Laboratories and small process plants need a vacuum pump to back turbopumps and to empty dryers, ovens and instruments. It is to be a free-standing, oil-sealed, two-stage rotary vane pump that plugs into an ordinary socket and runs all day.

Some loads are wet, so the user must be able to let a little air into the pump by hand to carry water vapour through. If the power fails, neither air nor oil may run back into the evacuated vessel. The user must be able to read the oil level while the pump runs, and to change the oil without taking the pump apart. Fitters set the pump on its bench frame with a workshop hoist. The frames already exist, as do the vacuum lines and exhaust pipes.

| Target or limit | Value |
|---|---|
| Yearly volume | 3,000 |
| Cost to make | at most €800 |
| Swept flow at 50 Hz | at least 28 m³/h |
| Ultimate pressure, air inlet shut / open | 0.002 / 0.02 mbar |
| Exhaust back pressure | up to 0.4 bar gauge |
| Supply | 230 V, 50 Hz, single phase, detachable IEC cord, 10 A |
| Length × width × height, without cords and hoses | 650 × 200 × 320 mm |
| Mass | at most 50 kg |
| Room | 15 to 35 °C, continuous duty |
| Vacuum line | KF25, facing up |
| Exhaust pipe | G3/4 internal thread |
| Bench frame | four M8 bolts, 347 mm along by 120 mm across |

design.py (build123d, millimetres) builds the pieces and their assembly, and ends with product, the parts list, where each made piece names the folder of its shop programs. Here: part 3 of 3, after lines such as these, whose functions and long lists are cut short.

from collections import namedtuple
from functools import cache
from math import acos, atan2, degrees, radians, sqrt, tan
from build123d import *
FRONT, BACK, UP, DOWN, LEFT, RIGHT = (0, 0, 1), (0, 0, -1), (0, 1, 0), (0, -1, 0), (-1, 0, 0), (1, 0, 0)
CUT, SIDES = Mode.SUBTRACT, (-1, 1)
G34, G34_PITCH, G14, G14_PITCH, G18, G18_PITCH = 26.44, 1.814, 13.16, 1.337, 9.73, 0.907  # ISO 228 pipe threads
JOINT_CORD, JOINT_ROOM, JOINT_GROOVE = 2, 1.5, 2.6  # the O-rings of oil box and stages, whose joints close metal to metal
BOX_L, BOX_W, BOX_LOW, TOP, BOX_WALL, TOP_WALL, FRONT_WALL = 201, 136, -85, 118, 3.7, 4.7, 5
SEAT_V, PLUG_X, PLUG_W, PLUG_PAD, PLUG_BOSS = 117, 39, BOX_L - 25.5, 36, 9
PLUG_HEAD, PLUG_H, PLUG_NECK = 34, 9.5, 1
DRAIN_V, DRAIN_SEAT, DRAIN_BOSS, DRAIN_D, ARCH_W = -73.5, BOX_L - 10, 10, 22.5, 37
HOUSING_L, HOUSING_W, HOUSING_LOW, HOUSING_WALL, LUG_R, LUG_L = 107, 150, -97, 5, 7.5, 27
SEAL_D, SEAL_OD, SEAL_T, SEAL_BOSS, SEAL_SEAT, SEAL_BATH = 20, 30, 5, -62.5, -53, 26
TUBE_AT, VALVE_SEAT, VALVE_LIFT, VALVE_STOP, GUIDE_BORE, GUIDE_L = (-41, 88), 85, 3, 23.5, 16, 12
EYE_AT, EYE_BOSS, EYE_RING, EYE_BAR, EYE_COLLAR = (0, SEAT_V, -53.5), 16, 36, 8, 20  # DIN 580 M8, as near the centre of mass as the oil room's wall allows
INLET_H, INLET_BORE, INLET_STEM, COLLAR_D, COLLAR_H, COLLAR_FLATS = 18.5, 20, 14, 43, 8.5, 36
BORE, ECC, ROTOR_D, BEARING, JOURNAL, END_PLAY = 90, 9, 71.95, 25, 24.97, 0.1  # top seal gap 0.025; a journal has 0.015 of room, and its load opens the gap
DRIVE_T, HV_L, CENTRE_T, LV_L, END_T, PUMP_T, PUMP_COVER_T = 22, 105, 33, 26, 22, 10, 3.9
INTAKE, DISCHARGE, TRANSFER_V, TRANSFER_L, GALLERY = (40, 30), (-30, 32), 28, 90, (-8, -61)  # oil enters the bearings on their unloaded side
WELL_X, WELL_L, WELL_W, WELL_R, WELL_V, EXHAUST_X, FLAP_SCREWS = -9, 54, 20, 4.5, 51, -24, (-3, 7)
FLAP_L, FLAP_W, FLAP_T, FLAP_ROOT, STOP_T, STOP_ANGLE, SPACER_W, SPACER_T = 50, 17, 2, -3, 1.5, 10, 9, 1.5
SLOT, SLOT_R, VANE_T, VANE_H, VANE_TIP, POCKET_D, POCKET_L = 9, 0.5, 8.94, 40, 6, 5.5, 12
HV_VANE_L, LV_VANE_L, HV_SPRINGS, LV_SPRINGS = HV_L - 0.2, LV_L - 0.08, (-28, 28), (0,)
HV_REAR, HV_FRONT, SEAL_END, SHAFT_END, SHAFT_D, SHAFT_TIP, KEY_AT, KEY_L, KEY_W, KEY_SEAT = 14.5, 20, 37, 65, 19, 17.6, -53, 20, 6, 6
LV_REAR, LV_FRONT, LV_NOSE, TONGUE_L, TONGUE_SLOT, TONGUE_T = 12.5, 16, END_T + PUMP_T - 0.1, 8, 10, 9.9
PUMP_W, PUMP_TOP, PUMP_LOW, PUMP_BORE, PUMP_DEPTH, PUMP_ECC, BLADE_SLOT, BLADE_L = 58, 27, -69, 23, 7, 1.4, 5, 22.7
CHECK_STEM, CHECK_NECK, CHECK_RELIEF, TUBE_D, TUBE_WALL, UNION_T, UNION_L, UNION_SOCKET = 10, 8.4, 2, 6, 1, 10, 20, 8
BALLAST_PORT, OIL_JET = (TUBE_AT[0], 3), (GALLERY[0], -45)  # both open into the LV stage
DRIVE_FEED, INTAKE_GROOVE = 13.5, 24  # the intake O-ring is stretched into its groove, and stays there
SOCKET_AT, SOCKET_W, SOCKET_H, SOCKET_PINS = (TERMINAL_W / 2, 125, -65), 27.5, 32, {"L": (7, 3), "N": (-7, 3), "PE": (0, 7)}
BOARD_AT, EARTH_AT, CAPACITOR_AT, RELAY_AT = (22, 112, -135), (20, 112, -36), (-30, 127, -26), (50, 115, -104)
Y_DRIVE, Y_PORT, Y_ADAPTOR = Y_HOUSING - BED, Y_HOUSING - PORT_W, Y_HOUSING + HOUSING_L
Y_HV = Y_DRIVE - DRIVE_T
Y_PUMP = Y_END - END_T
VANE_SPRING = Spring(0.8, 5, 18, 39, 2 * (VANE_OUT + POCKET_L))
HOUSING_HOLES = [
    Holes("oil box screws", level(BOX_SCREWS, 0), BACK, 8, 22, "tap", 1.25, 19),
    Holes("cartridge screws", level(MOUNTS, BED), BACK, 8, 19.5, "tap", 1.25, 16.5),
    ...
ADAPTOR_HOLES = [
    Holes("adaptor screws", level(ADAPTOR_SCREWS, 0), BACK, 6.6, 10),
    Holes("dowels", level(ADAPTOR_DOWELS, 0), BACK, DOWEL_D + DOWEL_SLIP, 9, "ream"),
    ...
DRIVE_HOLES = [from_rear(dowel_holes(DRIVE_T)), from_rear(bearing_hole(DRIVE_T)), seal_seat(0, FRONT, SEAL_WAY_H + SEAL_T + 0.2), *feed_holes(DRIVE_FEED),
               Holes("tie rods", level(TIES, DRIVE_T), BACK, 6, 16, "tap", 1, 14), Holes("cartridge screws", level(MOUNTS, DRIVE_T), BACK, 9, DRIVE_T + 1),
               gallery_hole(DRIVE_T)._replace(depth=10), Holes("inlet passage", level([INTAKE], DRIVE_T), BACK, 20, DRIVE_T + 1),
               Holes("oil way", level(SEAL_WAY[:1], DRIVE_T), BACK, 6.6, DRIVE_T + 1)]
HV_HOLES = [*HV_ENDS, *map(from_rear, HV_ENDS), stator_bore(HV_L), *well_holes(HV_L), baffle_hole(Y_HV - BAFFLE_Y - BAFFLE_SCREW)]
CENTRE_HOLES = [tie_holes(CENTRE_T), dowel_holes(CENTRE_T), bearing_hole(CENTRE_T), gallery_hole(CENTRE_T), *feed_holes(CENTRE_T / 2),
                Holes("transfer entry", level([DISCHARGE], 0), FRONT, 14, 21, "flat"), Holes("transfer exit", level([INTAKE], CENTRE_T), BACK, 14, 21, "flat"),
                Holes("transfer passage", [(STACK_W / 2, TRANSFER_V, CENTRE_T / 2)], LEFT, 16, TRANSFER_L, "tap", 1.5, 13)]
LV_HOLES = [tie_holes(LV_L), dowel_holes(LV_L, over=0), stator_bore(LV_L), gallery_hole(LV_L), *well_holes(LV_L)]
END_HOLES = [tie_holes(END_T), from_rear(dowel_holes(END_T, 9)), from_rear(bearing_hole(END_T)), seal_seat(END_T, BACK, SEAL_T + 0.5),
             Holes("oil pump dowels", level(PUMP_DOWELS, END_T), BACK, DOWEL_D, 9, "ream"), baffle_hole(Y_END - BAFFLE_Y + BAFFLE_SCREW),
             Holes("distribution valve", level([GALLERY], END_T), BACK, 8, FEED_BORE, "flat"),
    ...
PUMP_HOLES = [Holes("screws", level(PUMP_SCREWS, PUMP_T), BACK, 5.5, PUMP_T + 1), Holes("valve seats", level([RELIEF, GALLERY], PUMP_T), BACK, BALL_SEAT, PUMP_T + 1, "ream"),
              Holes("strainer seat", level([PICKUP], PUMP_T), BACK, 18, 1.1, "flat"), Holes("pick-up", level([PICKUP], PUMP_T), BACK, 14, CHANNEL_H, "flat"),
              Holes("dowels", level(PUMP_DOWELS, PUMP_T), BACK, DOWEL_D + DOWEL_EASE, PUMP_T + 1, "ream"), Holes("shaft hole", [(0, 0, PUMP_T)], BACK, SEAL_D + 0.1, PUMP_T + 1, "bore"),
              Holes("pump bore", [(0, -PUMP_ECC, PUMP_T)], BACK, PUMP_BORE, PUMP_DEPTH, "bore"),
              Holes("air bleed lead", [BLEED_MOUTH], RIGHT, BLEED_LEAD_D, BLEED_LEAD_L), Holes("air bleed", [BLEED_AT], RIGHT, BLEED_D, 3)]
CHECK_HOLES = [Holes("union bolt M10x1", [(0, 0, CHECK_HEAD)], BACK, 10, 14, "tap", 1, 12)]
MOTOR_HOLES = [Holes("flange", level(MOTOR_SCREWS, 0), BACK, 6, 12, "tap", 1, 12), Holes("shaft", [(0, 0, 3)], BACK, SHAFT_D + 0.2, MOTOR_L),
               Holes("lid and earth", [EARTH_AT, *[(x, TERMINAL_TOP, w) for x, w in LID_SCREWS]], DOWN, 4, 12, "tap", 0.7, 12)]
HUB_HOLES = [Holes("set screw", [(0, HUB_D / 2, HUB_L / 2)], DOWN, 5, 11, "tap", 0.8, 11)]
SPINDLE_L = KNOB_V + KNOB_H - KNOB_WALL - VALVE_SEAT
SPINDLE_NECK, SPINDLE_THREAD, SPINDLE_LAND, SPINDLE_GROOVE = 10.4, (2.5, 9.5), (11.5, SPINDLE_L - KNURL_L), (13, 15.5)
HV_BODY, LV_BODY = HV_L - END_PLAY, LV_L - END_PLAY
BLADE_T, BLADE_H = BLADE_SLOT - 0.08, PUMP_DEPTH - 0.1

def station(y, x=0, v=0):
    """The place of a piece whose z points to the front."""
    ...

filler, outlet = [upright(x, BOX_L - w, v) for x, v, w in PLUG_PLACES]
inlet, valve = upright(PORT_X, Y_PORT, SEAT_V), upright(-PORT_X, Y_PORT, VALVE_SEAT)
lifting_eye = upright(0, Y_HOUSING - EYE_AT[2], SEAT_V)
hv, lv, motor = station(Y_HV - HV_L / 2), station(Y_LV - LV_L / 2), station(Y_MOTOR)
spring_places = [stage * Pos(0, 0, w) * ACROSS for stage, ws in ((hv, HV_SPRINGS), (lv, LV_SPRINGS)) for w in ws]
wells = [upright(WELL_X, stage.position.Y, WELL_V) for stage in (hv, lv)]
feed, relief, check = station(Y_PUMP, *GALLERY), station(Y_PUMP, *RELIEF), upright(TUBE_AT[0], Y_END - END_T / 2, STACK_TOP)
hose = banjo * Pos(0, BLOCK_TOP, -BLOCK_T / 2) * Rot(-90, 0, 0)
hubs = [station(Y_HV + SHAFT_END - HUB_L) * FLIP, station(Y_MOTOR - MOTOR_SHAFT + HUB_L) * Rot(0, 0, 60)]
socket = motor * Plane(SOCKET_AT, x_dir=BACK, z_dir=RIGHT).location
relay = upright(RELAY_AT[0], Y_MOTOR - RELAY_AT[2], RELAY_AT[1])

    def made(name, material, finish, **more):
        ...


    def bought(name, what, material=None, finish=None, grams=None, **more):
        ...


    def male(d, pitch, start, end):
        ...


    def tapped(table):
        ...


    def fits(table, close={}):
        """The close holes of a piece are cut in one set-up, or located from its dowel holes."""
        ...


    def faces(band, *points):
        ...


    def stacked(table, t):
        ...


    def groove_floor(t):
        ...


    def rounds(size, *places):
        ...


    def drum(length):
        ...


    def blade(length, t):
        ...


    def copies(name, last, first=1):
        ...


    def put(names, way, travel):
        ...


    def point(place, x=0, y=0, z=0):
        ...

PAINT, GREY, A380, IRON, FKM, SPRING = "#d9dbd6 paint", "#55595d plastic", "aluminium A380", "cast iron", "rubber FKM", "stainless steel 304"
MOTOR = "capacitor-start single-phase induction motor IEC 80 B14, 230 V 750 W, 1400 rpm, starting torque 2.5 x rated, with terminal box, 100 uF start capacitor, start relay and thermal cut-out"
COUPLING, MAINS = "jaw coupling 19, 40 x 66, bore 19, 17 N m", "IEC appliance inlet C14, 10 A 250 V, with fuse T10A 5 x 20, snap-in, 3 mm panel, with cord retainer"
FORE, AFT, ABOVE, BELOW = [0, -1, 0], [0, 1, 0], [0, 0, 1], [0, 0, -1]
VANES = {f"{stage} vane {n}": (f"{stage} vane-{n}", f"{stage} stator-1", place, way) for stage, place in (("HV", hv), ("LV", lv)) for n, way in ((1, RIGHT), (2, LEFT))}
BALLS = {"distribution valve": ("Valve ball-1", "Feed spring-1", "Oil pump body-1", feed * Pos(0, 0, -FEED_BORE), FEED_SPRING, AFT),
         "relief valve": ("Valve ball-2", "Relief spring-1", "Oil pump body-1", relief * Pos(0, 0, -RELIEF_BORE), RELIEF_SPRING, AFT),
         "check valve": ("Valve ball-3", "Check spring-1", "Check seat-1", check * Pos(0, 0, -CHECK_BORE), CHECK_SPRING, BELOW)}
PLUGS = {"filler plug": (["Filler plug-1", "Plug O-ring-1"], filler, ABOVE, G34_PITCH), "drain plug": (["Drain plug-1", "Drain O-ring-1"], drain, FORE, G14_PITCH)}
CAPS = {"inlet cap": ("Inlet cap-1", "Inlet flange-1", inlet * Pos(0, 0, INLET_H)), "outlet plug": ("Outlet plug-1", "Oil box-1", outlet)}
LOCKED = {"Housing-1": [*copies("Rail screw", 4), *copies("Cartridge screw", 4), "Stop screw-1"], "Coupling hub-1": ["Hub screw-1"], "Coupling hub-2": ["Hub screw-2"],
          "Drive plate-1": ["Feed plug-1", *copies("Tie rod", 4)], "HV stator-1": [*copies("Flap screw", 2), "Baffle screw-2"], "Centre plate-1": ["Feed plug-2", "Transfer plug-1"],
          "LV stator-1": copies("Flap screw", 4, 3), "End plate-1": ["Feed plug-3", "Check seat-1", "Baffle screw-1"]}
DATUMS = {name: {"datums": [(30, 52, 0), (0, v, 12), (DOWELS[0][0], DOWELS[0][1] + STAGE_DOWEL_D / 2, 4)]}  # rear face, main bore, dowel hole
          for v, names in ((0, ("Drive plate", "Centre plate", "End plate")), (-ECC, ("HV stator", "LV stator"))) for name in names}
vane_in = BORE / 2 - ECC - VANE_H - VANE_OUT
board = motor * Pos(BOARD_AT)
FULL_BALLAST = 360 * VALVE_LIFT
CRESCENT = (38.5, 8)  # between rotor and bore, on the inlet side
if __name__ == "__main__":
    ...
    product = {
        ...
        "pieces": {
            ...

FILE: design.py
            **made("Filler plug", "PA6-GF30", GREY, threads=male(G34, G34_PITCH, -PLUG_NECK, -PLUG_BOSS)), **made("Outlet plug", "LDPE", GREY, flexible=True),
            **made("Drain plug", "PA6-GF30", GREY, threads=male(G14, G14_PITCH, -PLUG_NECK, -DRAIN_BOSS)),
            **made("Inlet flange", "stainless steel 303", "stainless steel", threads=male(G34, G34_PITCH, -3, -INLET_STEM)), **made("Inlet cap", "LDPE", "#d8dae2 plastic", flexible=True),
            **made("Ballast knob", "PA6-GF30", GREY), **made("Ballast spindle", "brass C360", "brass", threads=male(12, 1, *SPINDLE_THREAD)),
            **made("Banjo block", "aluminium 6061-T6", "aluminium"), **made("Ballast tube", "copper", "copper"),
            **made("Check seat", "brass C360", "brass", threads=male(10, 1, -CHECK_RELIEF, -CHECK_STEM) + tapped(CHECK_HOLES)),
            **made("Drive plate", IRON, IRON), **made("HV stator", IRON, IRON), **made("Centre plate", IRON, IRON), **made("LV stator", IRON, IRON),
            **made("End plate", IRON, IRON, threads=tapped(END_HOLES)), **made("Oil pump body", IRON, IRON), **made("Oil pump cover", "mild steel S235", "steel"),
            **made("HV rotor", "steel C45", "steel"), **made("LV rotor", "steel C45", "steel"),
            **made("HV vane", "phenolic laminate", "#6b4423 plastic"), **made("LV vane", "phenolic laminate", "#6b4423 plastic"),
            **made("Oil pump vane", "phenolic laminate", "#6b4423 plastic"),
            **made("Exhaust flap", FKM, "black rubber"), **made("Flap spacer", "steel DC01", "steel"), **made("Flap stop", "steel DC01", "steel"),
            **made("Baffle", "steel DC01", "steel"), **made("Mist pad", "felt", "white felt"),
            **made("Vane spring", SPRING, "stainless steel"), **made("Feed spring", SPRING, "stainless steel"), **made("Relief spring", SPRING, "stainless steel"),
            **made("Check spring", SPRING, "stainless steel"), **made("Knob spring", SPRING, "stainless steel"),
            **bought("Motor frame", MOTOR, "aluminium", PAINT, 11000, threads=tapped(MOTOR_HOLES)),
            **bought("Motor cowl", MOTOR, "mild steel", PAINT, 285), **bought("Motor shaft", MOTOR, "steel C45", "steel", 855),
            **bought("Motor capacitor", MOTOR, "PP", "white plastic", 140), **bought("Start relay", MOTOR, "PA6", "black plastic", 20),
            **bought("Terminal lid", "terminal box lid, supplied with the drive unit", "PC-ABS V0", PAINT, 90),
            **bought("Mains inlet", MAINS, "PA6", "black plastic", 12), **bought("Cord retainer", MAINS, "stainless steel", "stainless steel", 3),
            **bought("Coupling hub", COUPLING, "steel", "steel", 210, threads=tapped(HUB_HOLES)),
            **bought("Coupling spider", "spider for jaw coupling 19, 98 Shore A", "polyurethane rubber", "red", 10),
            **bought("Key", "parallel key DIN6885 A 6 x 6 x 20, steel C45", "steel C45", "bright steel", 5),
            **bought("Shaft seal", "rotary shaft seal 20 x 30 x 5, short pressure lip for 3 bar, FKM", FKM, "black rubber", 10),
            **bought("Sight glass", "toughened borosilicate gauge glass 100 x 24 x 3", "glass", "clear", 15),
            **bought("Glass O-ring", "O-ring 63 x 2.65, laid in an oblong groove", FKM, "black rubber", 2.1),
            **bought("Box O-ring", "O-ring 215 x 2, laid in a shaped groove", FKM, "black rubber", 4),
            **bought("Stage O-ring", "O-ring 110 x 2, laid in a shaped groove", FKM, "black rubber", 2),
            **bought("Inlet strainer", "stainless mesh strainer 24.4 x 6", "stainless steel", "stainless steel", 3),
            **bought("Oil strainer", "stainless mesh strainer 17.8 x 1", "stainless steel", "stainless steel", 1),
            **bought("Air filter", "stainless mesh strainer 8.6 x 4", "stainless steel", "stainless steel", 1),
            **bought("Valve ball", "FKM valve ball 6", FKM, "black rubber", 0.2),
            **bought("Earth lock washer", "spring lock washer M4, DIN 127 B, 4.1 x 7.6 x 0.9", "zinc steel", "zinc steel", 0.2),
            **bought("Banjo bolt", "banjo bolt M10x1 x 28", "steel", "zinc steel", 18, threads=male(10, 1, -16, -28)),
            **bought("Union bolt", "banjo bolt M10x1 x 22", "steel", "zinc steel", 15, threads=male(10, 1, -10, -22)),
            **bought("Banjo union", "solder banjo DIN 7642 for M10, 6 mm tube", "brass", "brass", 16),
            **bought("Banjo washer", "flat sealing ring DIN 7603 10 x 14 x 1, copper, for M10", "copper, annealed", "copper", 0.6),
            **bought("Hose fitting", "push-in fitting G1/8, 8 mm tube, straight, FKM seals", "brass", "black plastic", 16, threads=male(G18, G18_PITCH, 0, -6)),
            **bought("Tube fitting", "all-metal push-in fitting G1/8, 6 mm tube, straight, FKM seals, 150 C", "brass", "nickel", 14, threads=male(G18, G18_PITCH, 0, -6)),
            **bought("Transfer plug", "taper screw plug DIN906 M16x1.5, steel, hexagon socket 8", "mild steel S235", "blackened steel", 12, threads=male(16, 1.5, 0, -10)),
            **bought("Plug O-ring", "ORING 26.5x1.8", FKM), **bought("Inlet O-ring", "ORING 26.5x2.65", FKM),
            **bought("Intake O-ring", "ORING 23.6x2.65", FKM),
            **bought("Drain O-ring", "ORING 13.2x1.8", FKM), **bought("Ballast O-ring", "ORING 11.2x1.8", FKM), **bought("Seat O-ring", "ORING 4x1.8", FKM),
            **bought("Tie rod", "ROD M6x210"), **bought("Tie nut", "ISO7040 M6"), **bought("Cartridge screw", "ISO4762 M8x35"), **bought("Stop screw", "ISO7380 M6x25"),
            **bought("Box screw", "ISO4762 M8x25", finish="stainless steel"), **bought("Lifting eye", "lifting eye bolt DIN 580 M8, for 140 kg", "steel", "zinc steel", 60, threads=male(8, 1.25, 0, -13)),
            **bought("Adaptor screw", "ISO4762 M6x20"), **bought("Motor screw", "ISO4762 M6x16"), **bought("Rail screw", "ISO4762 M6x12"), **bought("Rail washer", "ISO7089 M6"),
            **bought("Bezel screw", "ISO4762 M6x16", finish="stainless steel"), **bought("Oil pump screw", "ISO4762 M5x25"), **bought("Flap screw", "ISO4762 M4x10"),
            **bought("Baffle screw", "ISO4762 M4x10"), **bought("Earth screw", "ISO4762 M4x10"), **bought("Cover screw", "ISO7380 M5x16", finish="stainless steel"),
            **bought("Lid screw", "ISO7380 M4x16", finish="stainless steel"), **bought("Pad screw", "ISO7380 M4x16"), **bought("Pad washer", "ISO7089 M4"), **bought("Pad nut", "ISO10511 M4"),
            **bought("Hub screw", "ISO4026 M5x10"), **bought("Feed plug", "ISO4026 M6x5"), **bought("Stage dowel", "ISO2338 8x16"), **bought("Dowel", "ISO2338 6x16"), **bought("Guide pin", "ISO2338 3x30")},
        "bodies": {
            "frame": ["Housing-1"],
            "rotor": ["HV rotor-1", "LV rotor-1", "Key-1", "Coupling spider-1", "Motor shaft-1", *copies("Coupling hub", 2), *copies("Hub screw", 2)],  # tongue and spider have play
            **{name: [v[0]] for name, v in (VANES | BALLS | CAPS).items()},
            "HV vane 1": ["HV vane-1", *copies("Guide pin", 2), *copies("Vane spring", 2)],  # springs and pins float between both vanes of a stage
            "LV vane 1": ["LV vane-1", "Guide pin-3", "Vane spring-3"],
            "oil pump vane": ["Oil pump vane-1"],
            "ballast": ["Ballast spindle-1", "Ballast knob-1", "Seat O-ring-1", "Ballast O-ring-1"],
            **{name: v[0] for name, v in PLUGS.items()}},
        "joins": [
            ["Ballast knob-1", "Ballast spindle-1", "overmould"], ["Ballast tube-1", "Banjo union-1", "solder"], ["Mains inlet-1", "Motor frame-1", "snap"],
            ["Inlet strainer-1", "Housing-1", "rests"],
            ["Cord retainer-1", "Mains inlet-1", "snap"],  # sprung into its eyes, where it swings over the cord's plug
            *[[seal, seat, "press"] for seal, seat in zip(copies("Shaft seal", 3), ("Drive plate-1", "Housing-1", "End plate-1"))],
            *[[pin, "End plate-1", "press"] for pin in copies("Dowel", 4, 3)],
            *[[pin, seat, "press"] for pin, seat in zip(copies("Stage dowel", 10), 4 * ["HV stator-1"] + 4 * ["LV stator-1"] + 2 * ["Drive plate-1"])],
            *[[screw, seat, "glue"] for seat, screws in LOCKED.items() for screw in screws]],  # anaerobic lock and sealant in the threads, which carry the load
        "joints": [
            {"name": "rotor", "type": "hinge", "on": "frame", "moves": "rotor", "at": point(station(Y_HV + DRIVE_T / 2)), "axis": AFT},
            *[{"name": name, "type": "slide", "on": "rotor", "moves": name, "at": point(place, 20 * way[0]), "axis": way, "range": [vane_in, vane_in + 2 * ECC]} for name, (_, _, place, way) in VANES.items()],
            {"name": "oil pump vane", "type": "slide", "on": "rotor", "moves": "oil pump vane", "at": point(station(Y_PUMP - PUMP_T + PUMP_DEPTH / 2)), "axis": RIGHT, "range": [-1.6, 1.6]},
            *[{"name": name, "type": "slide", "on": "frame", "moves": name, "at": point(floor, z=spring.fitted + 2), "axis": way, "range": [0, 2], "holds_by": "load"} for name, (_, _, _, floor, spring, way) in BALLS.items()],
            {"name": "ballast", "type": "screw", "on": "frame", "moves": "ballast", "at": point(valve, z=8), "axis": ABOVE, "pitch": 1, "range": [0, FULL_BALLAST], "holds_by": ["Knob spring-1", "Ballast knob-1"]},
            *[{"name": name, "type": "slide", "on": "frame", "moves": name, "at": point(place), "axis": ABOVE, "range": [0, 40], "loose": True, "holds_by": [cap, port]} for name, (cap, port, place) in CAPS.items()],
            *[{"name": name, "type": "screw", "on": "frame", "moves": name, "at": point(place), "axis": way, "pitch": pitch, "range": [0, 3600], "comes_out": True} for name, (_, place, way, pitch) in PLUGS.items()]],
        "stops": [{"joint": "ballast", "at": 0, "between": ["Ballast spindle-1", "Housing-1"]}, {"joint": "ballast", "at": FULL_BALLAST, "between": ["Ballast spindle-1", "Stop screw-1"]},
                  *[{"joint": name, "at": 0, "between": [v[0][0], "Oil box-1"]} for name, v in PLUGS.items()],
                  *[{"joint": name, "at": 0, "between": [v[0], v[2]]} for name, v in BALLS.items()]],
        "followers": [*[{"joint": name, "between": v[:2], "toward": 1} for name, v in VANES.items()],
                      {"joint": "oil pump vane", "between": ["Oil pump vane-1", "Oil pump body-1"], "pushed": True}],
        "limbs": [{"name": name, "of": f"Exhaust flap-{n}", "box": [[-FLAP_L, -FLAP_W, -1], [FLAP_ROOT, FLAP_W, 3]], "at": point(wells[n - 1], FLAP_ROOT, 0, FLAP_T), "axis": AFT, "range": [0, STOP_ANGLE]}
                  for n, name in ((1, "bypass flap"), (2, "exhaust flap"))],  # gas bends them along their length
        "springs": [
            *[{"copy": f"Vane spring-{n + 1}", "from": [f"{stage} vane 2", point(place, z=-VANE_SPRING.fitted / 2)], "to": [f"{stage} vane 1", point(place, z=VANE_SPRING.fitted / 2)]}
              for n, (stage, place) in enumerate(zip(("HV", "HV", "LV"), spring_places))],
            *[{"copy": copy, "from": ["frame", point(floor)], "to": [name, point(floor, z=spring.fitted)]} for name, (_, copy, _, floor, spring, _) in BALLS.items()],
            {"copy": "Knob spring-1", "from": ["frame", point(valve, z=SEAT_V - VALVE_SEAT)], "to": ["ballast", point(valve, z=SPINDLE_L)]}],
        "harnesses": [
            {"name": "Mains", "after": "Earth screw-1",
             "ends": {"inlet": {"on": "Mains inlet-1", "by": "spade 6.3", "at": point(socket, 0, 5, -28), "out": LEFT,
                                "pins": {pole: point(socket, *p, -28) for pole, p in SOCKET_PINS.items()}},
                      "motor": {"on": "Motor frame-1", "by": "spade 6.3", "at": point(board, 0, 4, 14), "out": ABOVE, "pins": {"U1": point(board, 7, 4, 14), "U2": point(board, -7, 4, 14)}},
                      "earth": {"on": "Earth screw-1", "by": "ring M4", "at": point(motor, *EARTH_AT), "out": AFT}},
             "holds": {},
             "runs": [["inlet", 80, "motor"], ["inlet", 110, point(motor, 5, 138, -50), point(motor, 40, 140, -35), "earth"]],  # the earth lead is the last to go taut
             "wires": [["L", "inlet.L", "motor.U1", "1 mm2 brown", 6.5], ["N", "inlet.N", "motor.U2", "1 mm2 blue", 6.5], ["PE", "inlet.PE", "earth.1", "1 mm2 green-yellow"]]},
            {"name": "Capacitor", "after": "Earth screw-1",
             "ends": {"capacitor": {"on": "Motor capacitor-1", "by": "spade 6.3", "at": point(motor * Pos(CAPACITOR_AT), z=-99), "out": AFT, "row": RIGHT, "pitch": 16},
                      "motor": {"on": "Motor frame-1", "by": "spade 6.3", "at": point(board, 0, 4, -14), "out": ABOVE, "row": RIGHT, "pitch": 14},
                      "relay": {"on": "Start relay-1", "by": "spade 6.3", "at": point(relay, z=4), "out": ABOVE, "row": RIGHT, "pitch": 10}},
             "holds": {"fork": {"at": point(board, -14, 30, -8), "along": RIGHT}},
             "runs": [["capacitor", 56, "fork"], ["fork", 23, "motor"], ["fork", 70, "relay"]],
             "wires": [["Z1", "capacitor.1", "motor.1", "1 mm2 black"], ["START", "capacitor.2", "relay.1", "1 mm2 white"], ["Z2", "relay.2", "motor.2", "1 mm2 red"]]},  # the relay opens at speed
            {"name": "Ballast hose",
             "ends": {"banjo": {"on": "Hose fitting-1", "by": "fitting", "at": point(hose, z=21), "out": hose.z_axis.direction},
                      "free": {"by": "open", "at": [-177, 270, 76], "out": [-0.7, 0.2, 0.68]}},
             "holds": {},
             "runs": [["banjo", 326, [-67, 342, 260], [-80, 342, 271], [-102, 340, 276], [-127, 333, 268], [-160, 320, 241], [-188, 303, 194], [-200, 290, 143], [-195, 278, 101], "free"]],
             "cables": [{"kind": "black PU hose 8x5", "d": 8, "from": "banjo", "to": "free"}]}],
        "order": [
            {"put": ["Housing-1"]}, put(copies("Rail", 2), BELOW, 20), put(copies("Rail washer", 4), BELOW, 40), put(copies("Rail screw", 4), BELOW, 40),
            put("Tube fitting-1", FORE, 70), put("Lifting eye-1", ABOVE, 40),
            {"group": "baffle", "steps": [{"put": ["Baffle-1"]}, put("Mist pad-1", BELOW, 40), put(copies("Pad washer", 2), BELOW, 40),
                                          put(copies("Pad screw", 2), BELOW, 50), put(copies("Pad nut", 2), ABOVE, 20)]},
            {"group": "ballast line", "steps": [{"put": ["Banjo union-1"]}, put("Ballast tube-1", AFT, 20)]},
            *[{"group": name, "steps": [{"put": [name + "-1"]}, put(copies("Stage dowel", n + 1, n), AFT, 20), put(copies("Stage dowel", n + 3, n + 2), FORE, 20)]}
              for name, n in (("HV stator", 1), ("LV stator", 5))],
            {"group": "cartridge", "steps": [
                {"put": ["Drive plate-1"]}, put(copies("Stage dowel", 10, 9), AFT, 20), put("Stage O-ring-1", FORE, 20), put("HV rotor-1", FORE, 80), put("HV vane-1", RIGHT, 70), put(copies("Vane spring", 2), LEFT, 90),
                put(copies("Guide pin", 2), LEFT, 90), put("HV vane-2", LEFT, 70), put("@HV stator", FORE, 150), put("Stage O-ring-2", FORE, 40), put("Centre plate-1", FORE, 40),
                put("Stage O-ring-3", FORE, 20), put("LV rotor-1", FORE, 40), put("LV vane-1", RIGHT, 70), put("Vane spring-3", LEFT, 90), put("Guide pin-3", LEFT, 90), put("LV vane-2", LEFT, 70),
                put("@LV stator", FORE, 80), put("Stage O-ring-4", FORE, 50), put("End plate-1", FORE, 50), put(copies("Tie rod", 4), FORE, 220), put(copies("Tie nut", 4), FORE, 30),
                put("Shaft seal-1", AFT, 70), put(["Shaft seal-3", *copies("Dowel", 4, 3)], FORE, 30),  # each seal goes on over a fitting sleeve
                put(copies("Feed plug", 3), BELOW, 20), put("Transfer plug-1", RIGHT, 20),
                put(["Feed spring-1", "Relief spring-1"], FORE, 40), put(copies("Valve ball", 2), FORE, 30), put("Oil pump body-1", FORE, 30),
                put(["Oil pump vane-1", "Oil strainer-1"], FORE, 20), put("Oil pump cover-1", FORE, 20), put(copies("Oil pump screw", 4), FORE, 40),
                put(copies("Exhaust flap", 2), ABOVE, 40), put(copies("Flap spacer", 2), ABOVE, 40), put(copies("Flap stop", 2), ABOVE, 40), put(copies("Flap screw", 4), ABOVE, 40),
                put("Check spring-1", ABOVE, 50), put("Valve ball-3", ABOVE, 40), put("Check seat-1", ABOVE, 40), put("Intake O-ring-1", AFT, 60)]},
            put("@cartridge", FORE, 100), put(copies("Cartridge screw", 4), FORE, 250), put("Shaft seal-2", AFT, 70),
            {"put": ["@baffle"], "path": [[0, 0, 28], [0, -170, 0]]}, put(copies("Baffle screw", 2), ABOVE, 80),
            put("Banjo washer-3", ABOVE, 40), put("@ballast line", FORE, 50), put("Banjo washer-4", ABOVE, 40), put("Union bolt-1", ABOVE, 50),
            {"put": ["Key-1"], "path": [[6, 0, 0], [0, 60, 0]]},
            put("Coupling hub-1", AFT, 60), put("Hub screw-1", BELOW, 120), put("Coupling spider-1", AFT, 40),
            {"group": "oil box", "steps": [
                {"put": ["Oil box-1"]}, put("Glass O-ring-1", FORE, 20), put("Sight glass-1", FORE, 20), put("Glass cushion-1", FORE, 20), put("Bezel-1", FORE, 20),
                put(copies("Bezel screw", 2), FORE, 30), put("Drain O-ring-1", FORE, 20), put("Drain plug-1", FORE, 30)]},
            put("Box O-ring-1", FORE, 200), put("@oil box", FORE, 200), put(copies("Box screw", 4), FORE, 230),
            put(copies("Dowel", 2), AFT, 20), put("Ballast O-ring-2", AFT, 20),

            {"group": "motor", "steps": [{"put": ["Motor frame-1", "Motor cowl-1", "Motor shaft-1", "Motor capacitor-1", "Start relay-1"]},
                                         put("Coupling hub-2", FORE, 50), put("Hub screw-2", hubs[1].y_axis.direction, 100)]},  # each hub is set flush with its shaft's end
            {"group": "drive", "steps": [
                {"put": ["Motor adaptor-1"]},
                put("Banjo washer-1", AFT, 30), put("Banjo block-1", AFT, 30), put("Banjo washer-2", AFT, 30), put("Banjo bolt-1", AFT, 40),
                put("Air filter-1", hose.z_axis.direction, 60), put("Hose fitting-1", hose.z_axis.direction, 60), put("@motor", AFT, 70), put(copies("Motor screw", 4), FORE, 70)]},
            put("@drive", AFT, 50), *[{"put": [f"Adaptor screw-{n}", f"Adaptor screw-{n + 2}"], "path": [[0, 37, 0], [40 * s, 0, 0]]} for n, s in zip((1, 2), SIDES)],
            put(["Mains inlet-1", "Cord retainer-1"], RIGHT, 50), put("Earth lock washer-1", ABOVE, 60), put("Earth screw-1", ABOVE, 60),
            put("Terminal lid-1", ABOVE, 20), put(copies("Lid screw", 4), ABOVE, 30),
            put("Inlet strainer-1", ABOVE, 40), put(["Plug O-ring-1", "Inlet O-ring-1"], ABOVE, 20), put(["Inlet flange-1", "Filler plug-1", "Outlet plug-1"], ABOVE, 30), put("Inlet cap-1", ABOVE, 20),
            {"group": "ballast valve", "steps": [{"put": ["Ballast spindle-1"]}, put("Ballast knob-1", ABOVE, 30),  # the knob is moulded on
                                                 put("Ballast O-ring-1", BELOW, 40), put("Seat O-ring-1", BELOW, 10)]},
            put("Knob spring-1", ABOVE, 30), put("@ballast valve", ABOVE, 70), put("Stop screw-1", LEFT, 50),
            put("Side cover-1", LEFT, 30), put("Side cover-2", RIGHT, 30), put(copies("Cover screw", 2), LEFT, 30), put(copies("Cover screw", 4, 3), RIGHT, 30)],
        "fills": [{"in": "Oil box-1", "of": "mineral oil", "litres": 1.2}],
        "show": [{"move": {"inlet cap": 40, "outlet plug": 40}, "seconds": 1.5}, {"move": {"ballast": FULL_BALLAST}, "seconds": 1},
                 *[{"move": {"rotor": 90 * n - 45, "exhaust flap": STOP_ANGLE * (n % 2), "distribution valve": 1.5}, "seconds": 0.3, "steady": True} for n in range(1, 13)]],
        "tolerances": {name: {"general": "ISO 2768-mK", "features": features, **DATUMS.get(name, {})} for name, features in {
            "Housing": fits(HOUSING_HOLES) + faces(0.05, (0, TOP - HOUSING_WALL / 2, -JOINT_ROOM)), "Motor adaptor": fits(ADAPTOR_HOLES),
            **{name: stacked(table, t) + groove_floor(t) for name, table, t in (("Drive plate", DRIVE_HOLES, DRIVE_T), ("HV stator", HV_HOLES, HV_L), ("Centre plate", CENTRE_HOLES, CENTRE_T), ("LV stator", LV_HOLES, LV_L))},
            "End plate": stacked(END_HOLES, END_T),
            "Oil pump body": fits(PUMP_HOLES) + faces(0.01, (10, 22, 0), (10, 22, PUMP_T)) + faces(0.025, (0, -11.5, PUMP_T - PUMP_DEPTH)),
            "HV rotor": drum(HV_BODY) + rounds("js6", (SHAFT_D, KEY_AT)) + rounds("h8", (SEAL_D, -25))
            + faces(0.02, *[(SHAFT_D / 2 - 2, s * KEY_W / 2, KEY_AT) for s in SIDES]) + faces(0.02, *[(s * TONGUE_SLOT / 2, 0, HV_BODY + HV_FRONT - 4) for s in SIDES])
            + faces(0.05, (0, 11, -HV_REAR), (9, 0, HV_BODY + HV_FRONT), (0, 0, HV_BODY + HV_FRONT - TONGUE_L)),
            "LV rotor": drum(LV_BODY) + rounds("h6", (SEAL_D, LV_BODY + LV_FRONT + 4))
            + faces(0.02, (0, 6, LV_BODY + LV_NOSE), *[p for s in SIDES for p in ((s * TONGUE_T / 2, 0, -LV_REAR - 4), (0, s * BLADE_SLOT / 2, LV_BODY + LV_NOSE - 3))])
            + faces(0.05, (0, 11, LV_BODY + LV_FRONT), (9, 0, -LV_REAR), (0, 0, -LV_REAR - TONGUE_L), (0, 0, LV_BODY + LV_NOSE - PUMP_DEPTH)),
            "HV vane": blade(HV_VANE_L, VANE_T), "LV vane": blade(LV_VANE_L, VANE_T),
            "Oil pump vane": blade(BLADE_H, BLADE_T) + [{"at": (s * BLADE_L / 2, 0, 0), "position": 0.05} for s in SIDES]}.items()},
        "spec": {
            "mates": [["Inlet flange-1", "KF25 flange", point(inlet, z=INLET_H), ABOVE], ["Oil box-1", "G3/4", point(outlet), ABOVE]],
            "vacuum": ["Inlet flange-1", "Housing-1", "Drive plate-1", "HV stator-1", "Centre plate-1", "LV stator-1", "End plate-1",
                       "HV rotor-1", "LV rotor-1", *copies("HV vane", 2), *copies("LV vane", 2)],
            "flows": [  # the vanes carry the gas from each passage to the next
                {"of": "air", "bar": -1, "in": point(inlet, z=COLLAR_H), "out": point(hv, *CRESCENT)},
                {"of": "air", "bar": -1, "in": point(hv * Rot(0, 180, 0), *CRESCENT), "out": point(lv, *CRESCENT)},
                {"of": "air", "bar": 0.5, "in": point(wells[1], EXHAUST_X - WELL_X, 0, -8), "out": point(outlet, z=-PLUG_BOSS), "open": {"exhaust flap": STOP_ANGLE}, "shut": {"exhaust flap": 0}},
                {"of": "air", "bar": 0, "in": point(hose, z=-3), "out": point(lv, *BALLAST_PORT),
                 "open": {"rotor": 45, "ballast": FULL_BALLAST, "check valve": 2}, "shut": {"rotor": 45, "ballast": 0, "check valve": 2}},
                {"of": "mineral oil", "bar": 3.2, "in": point(relief, z=PUMP_T - 2), "out": point(station(Y_DRIVE - DRIVE_FEED, GALLERY[0], -BEARING)),
                 "open": {"distribution valve": 2}, "shut": {"distribution valve": 0}}],
            "loads": [{"joint": "rotor", "newton_metres": 5.1}, {"joint": "ballast", "newton_metres": 3}, {"in": "Oil box-1", "bar": 0.5},
                      {"on": "Lifting eye-1", "newtons": 800, "way": ABOVE, "at": point(lifting_eye, z=EYE_RING - EYE_BAR)}],
            "mbar": 0.001, "rpm": 1400, "volts": 230, "watts": 750, "grams": 41000, "range_c": [12, 40], "celsius": [12, 80]}}
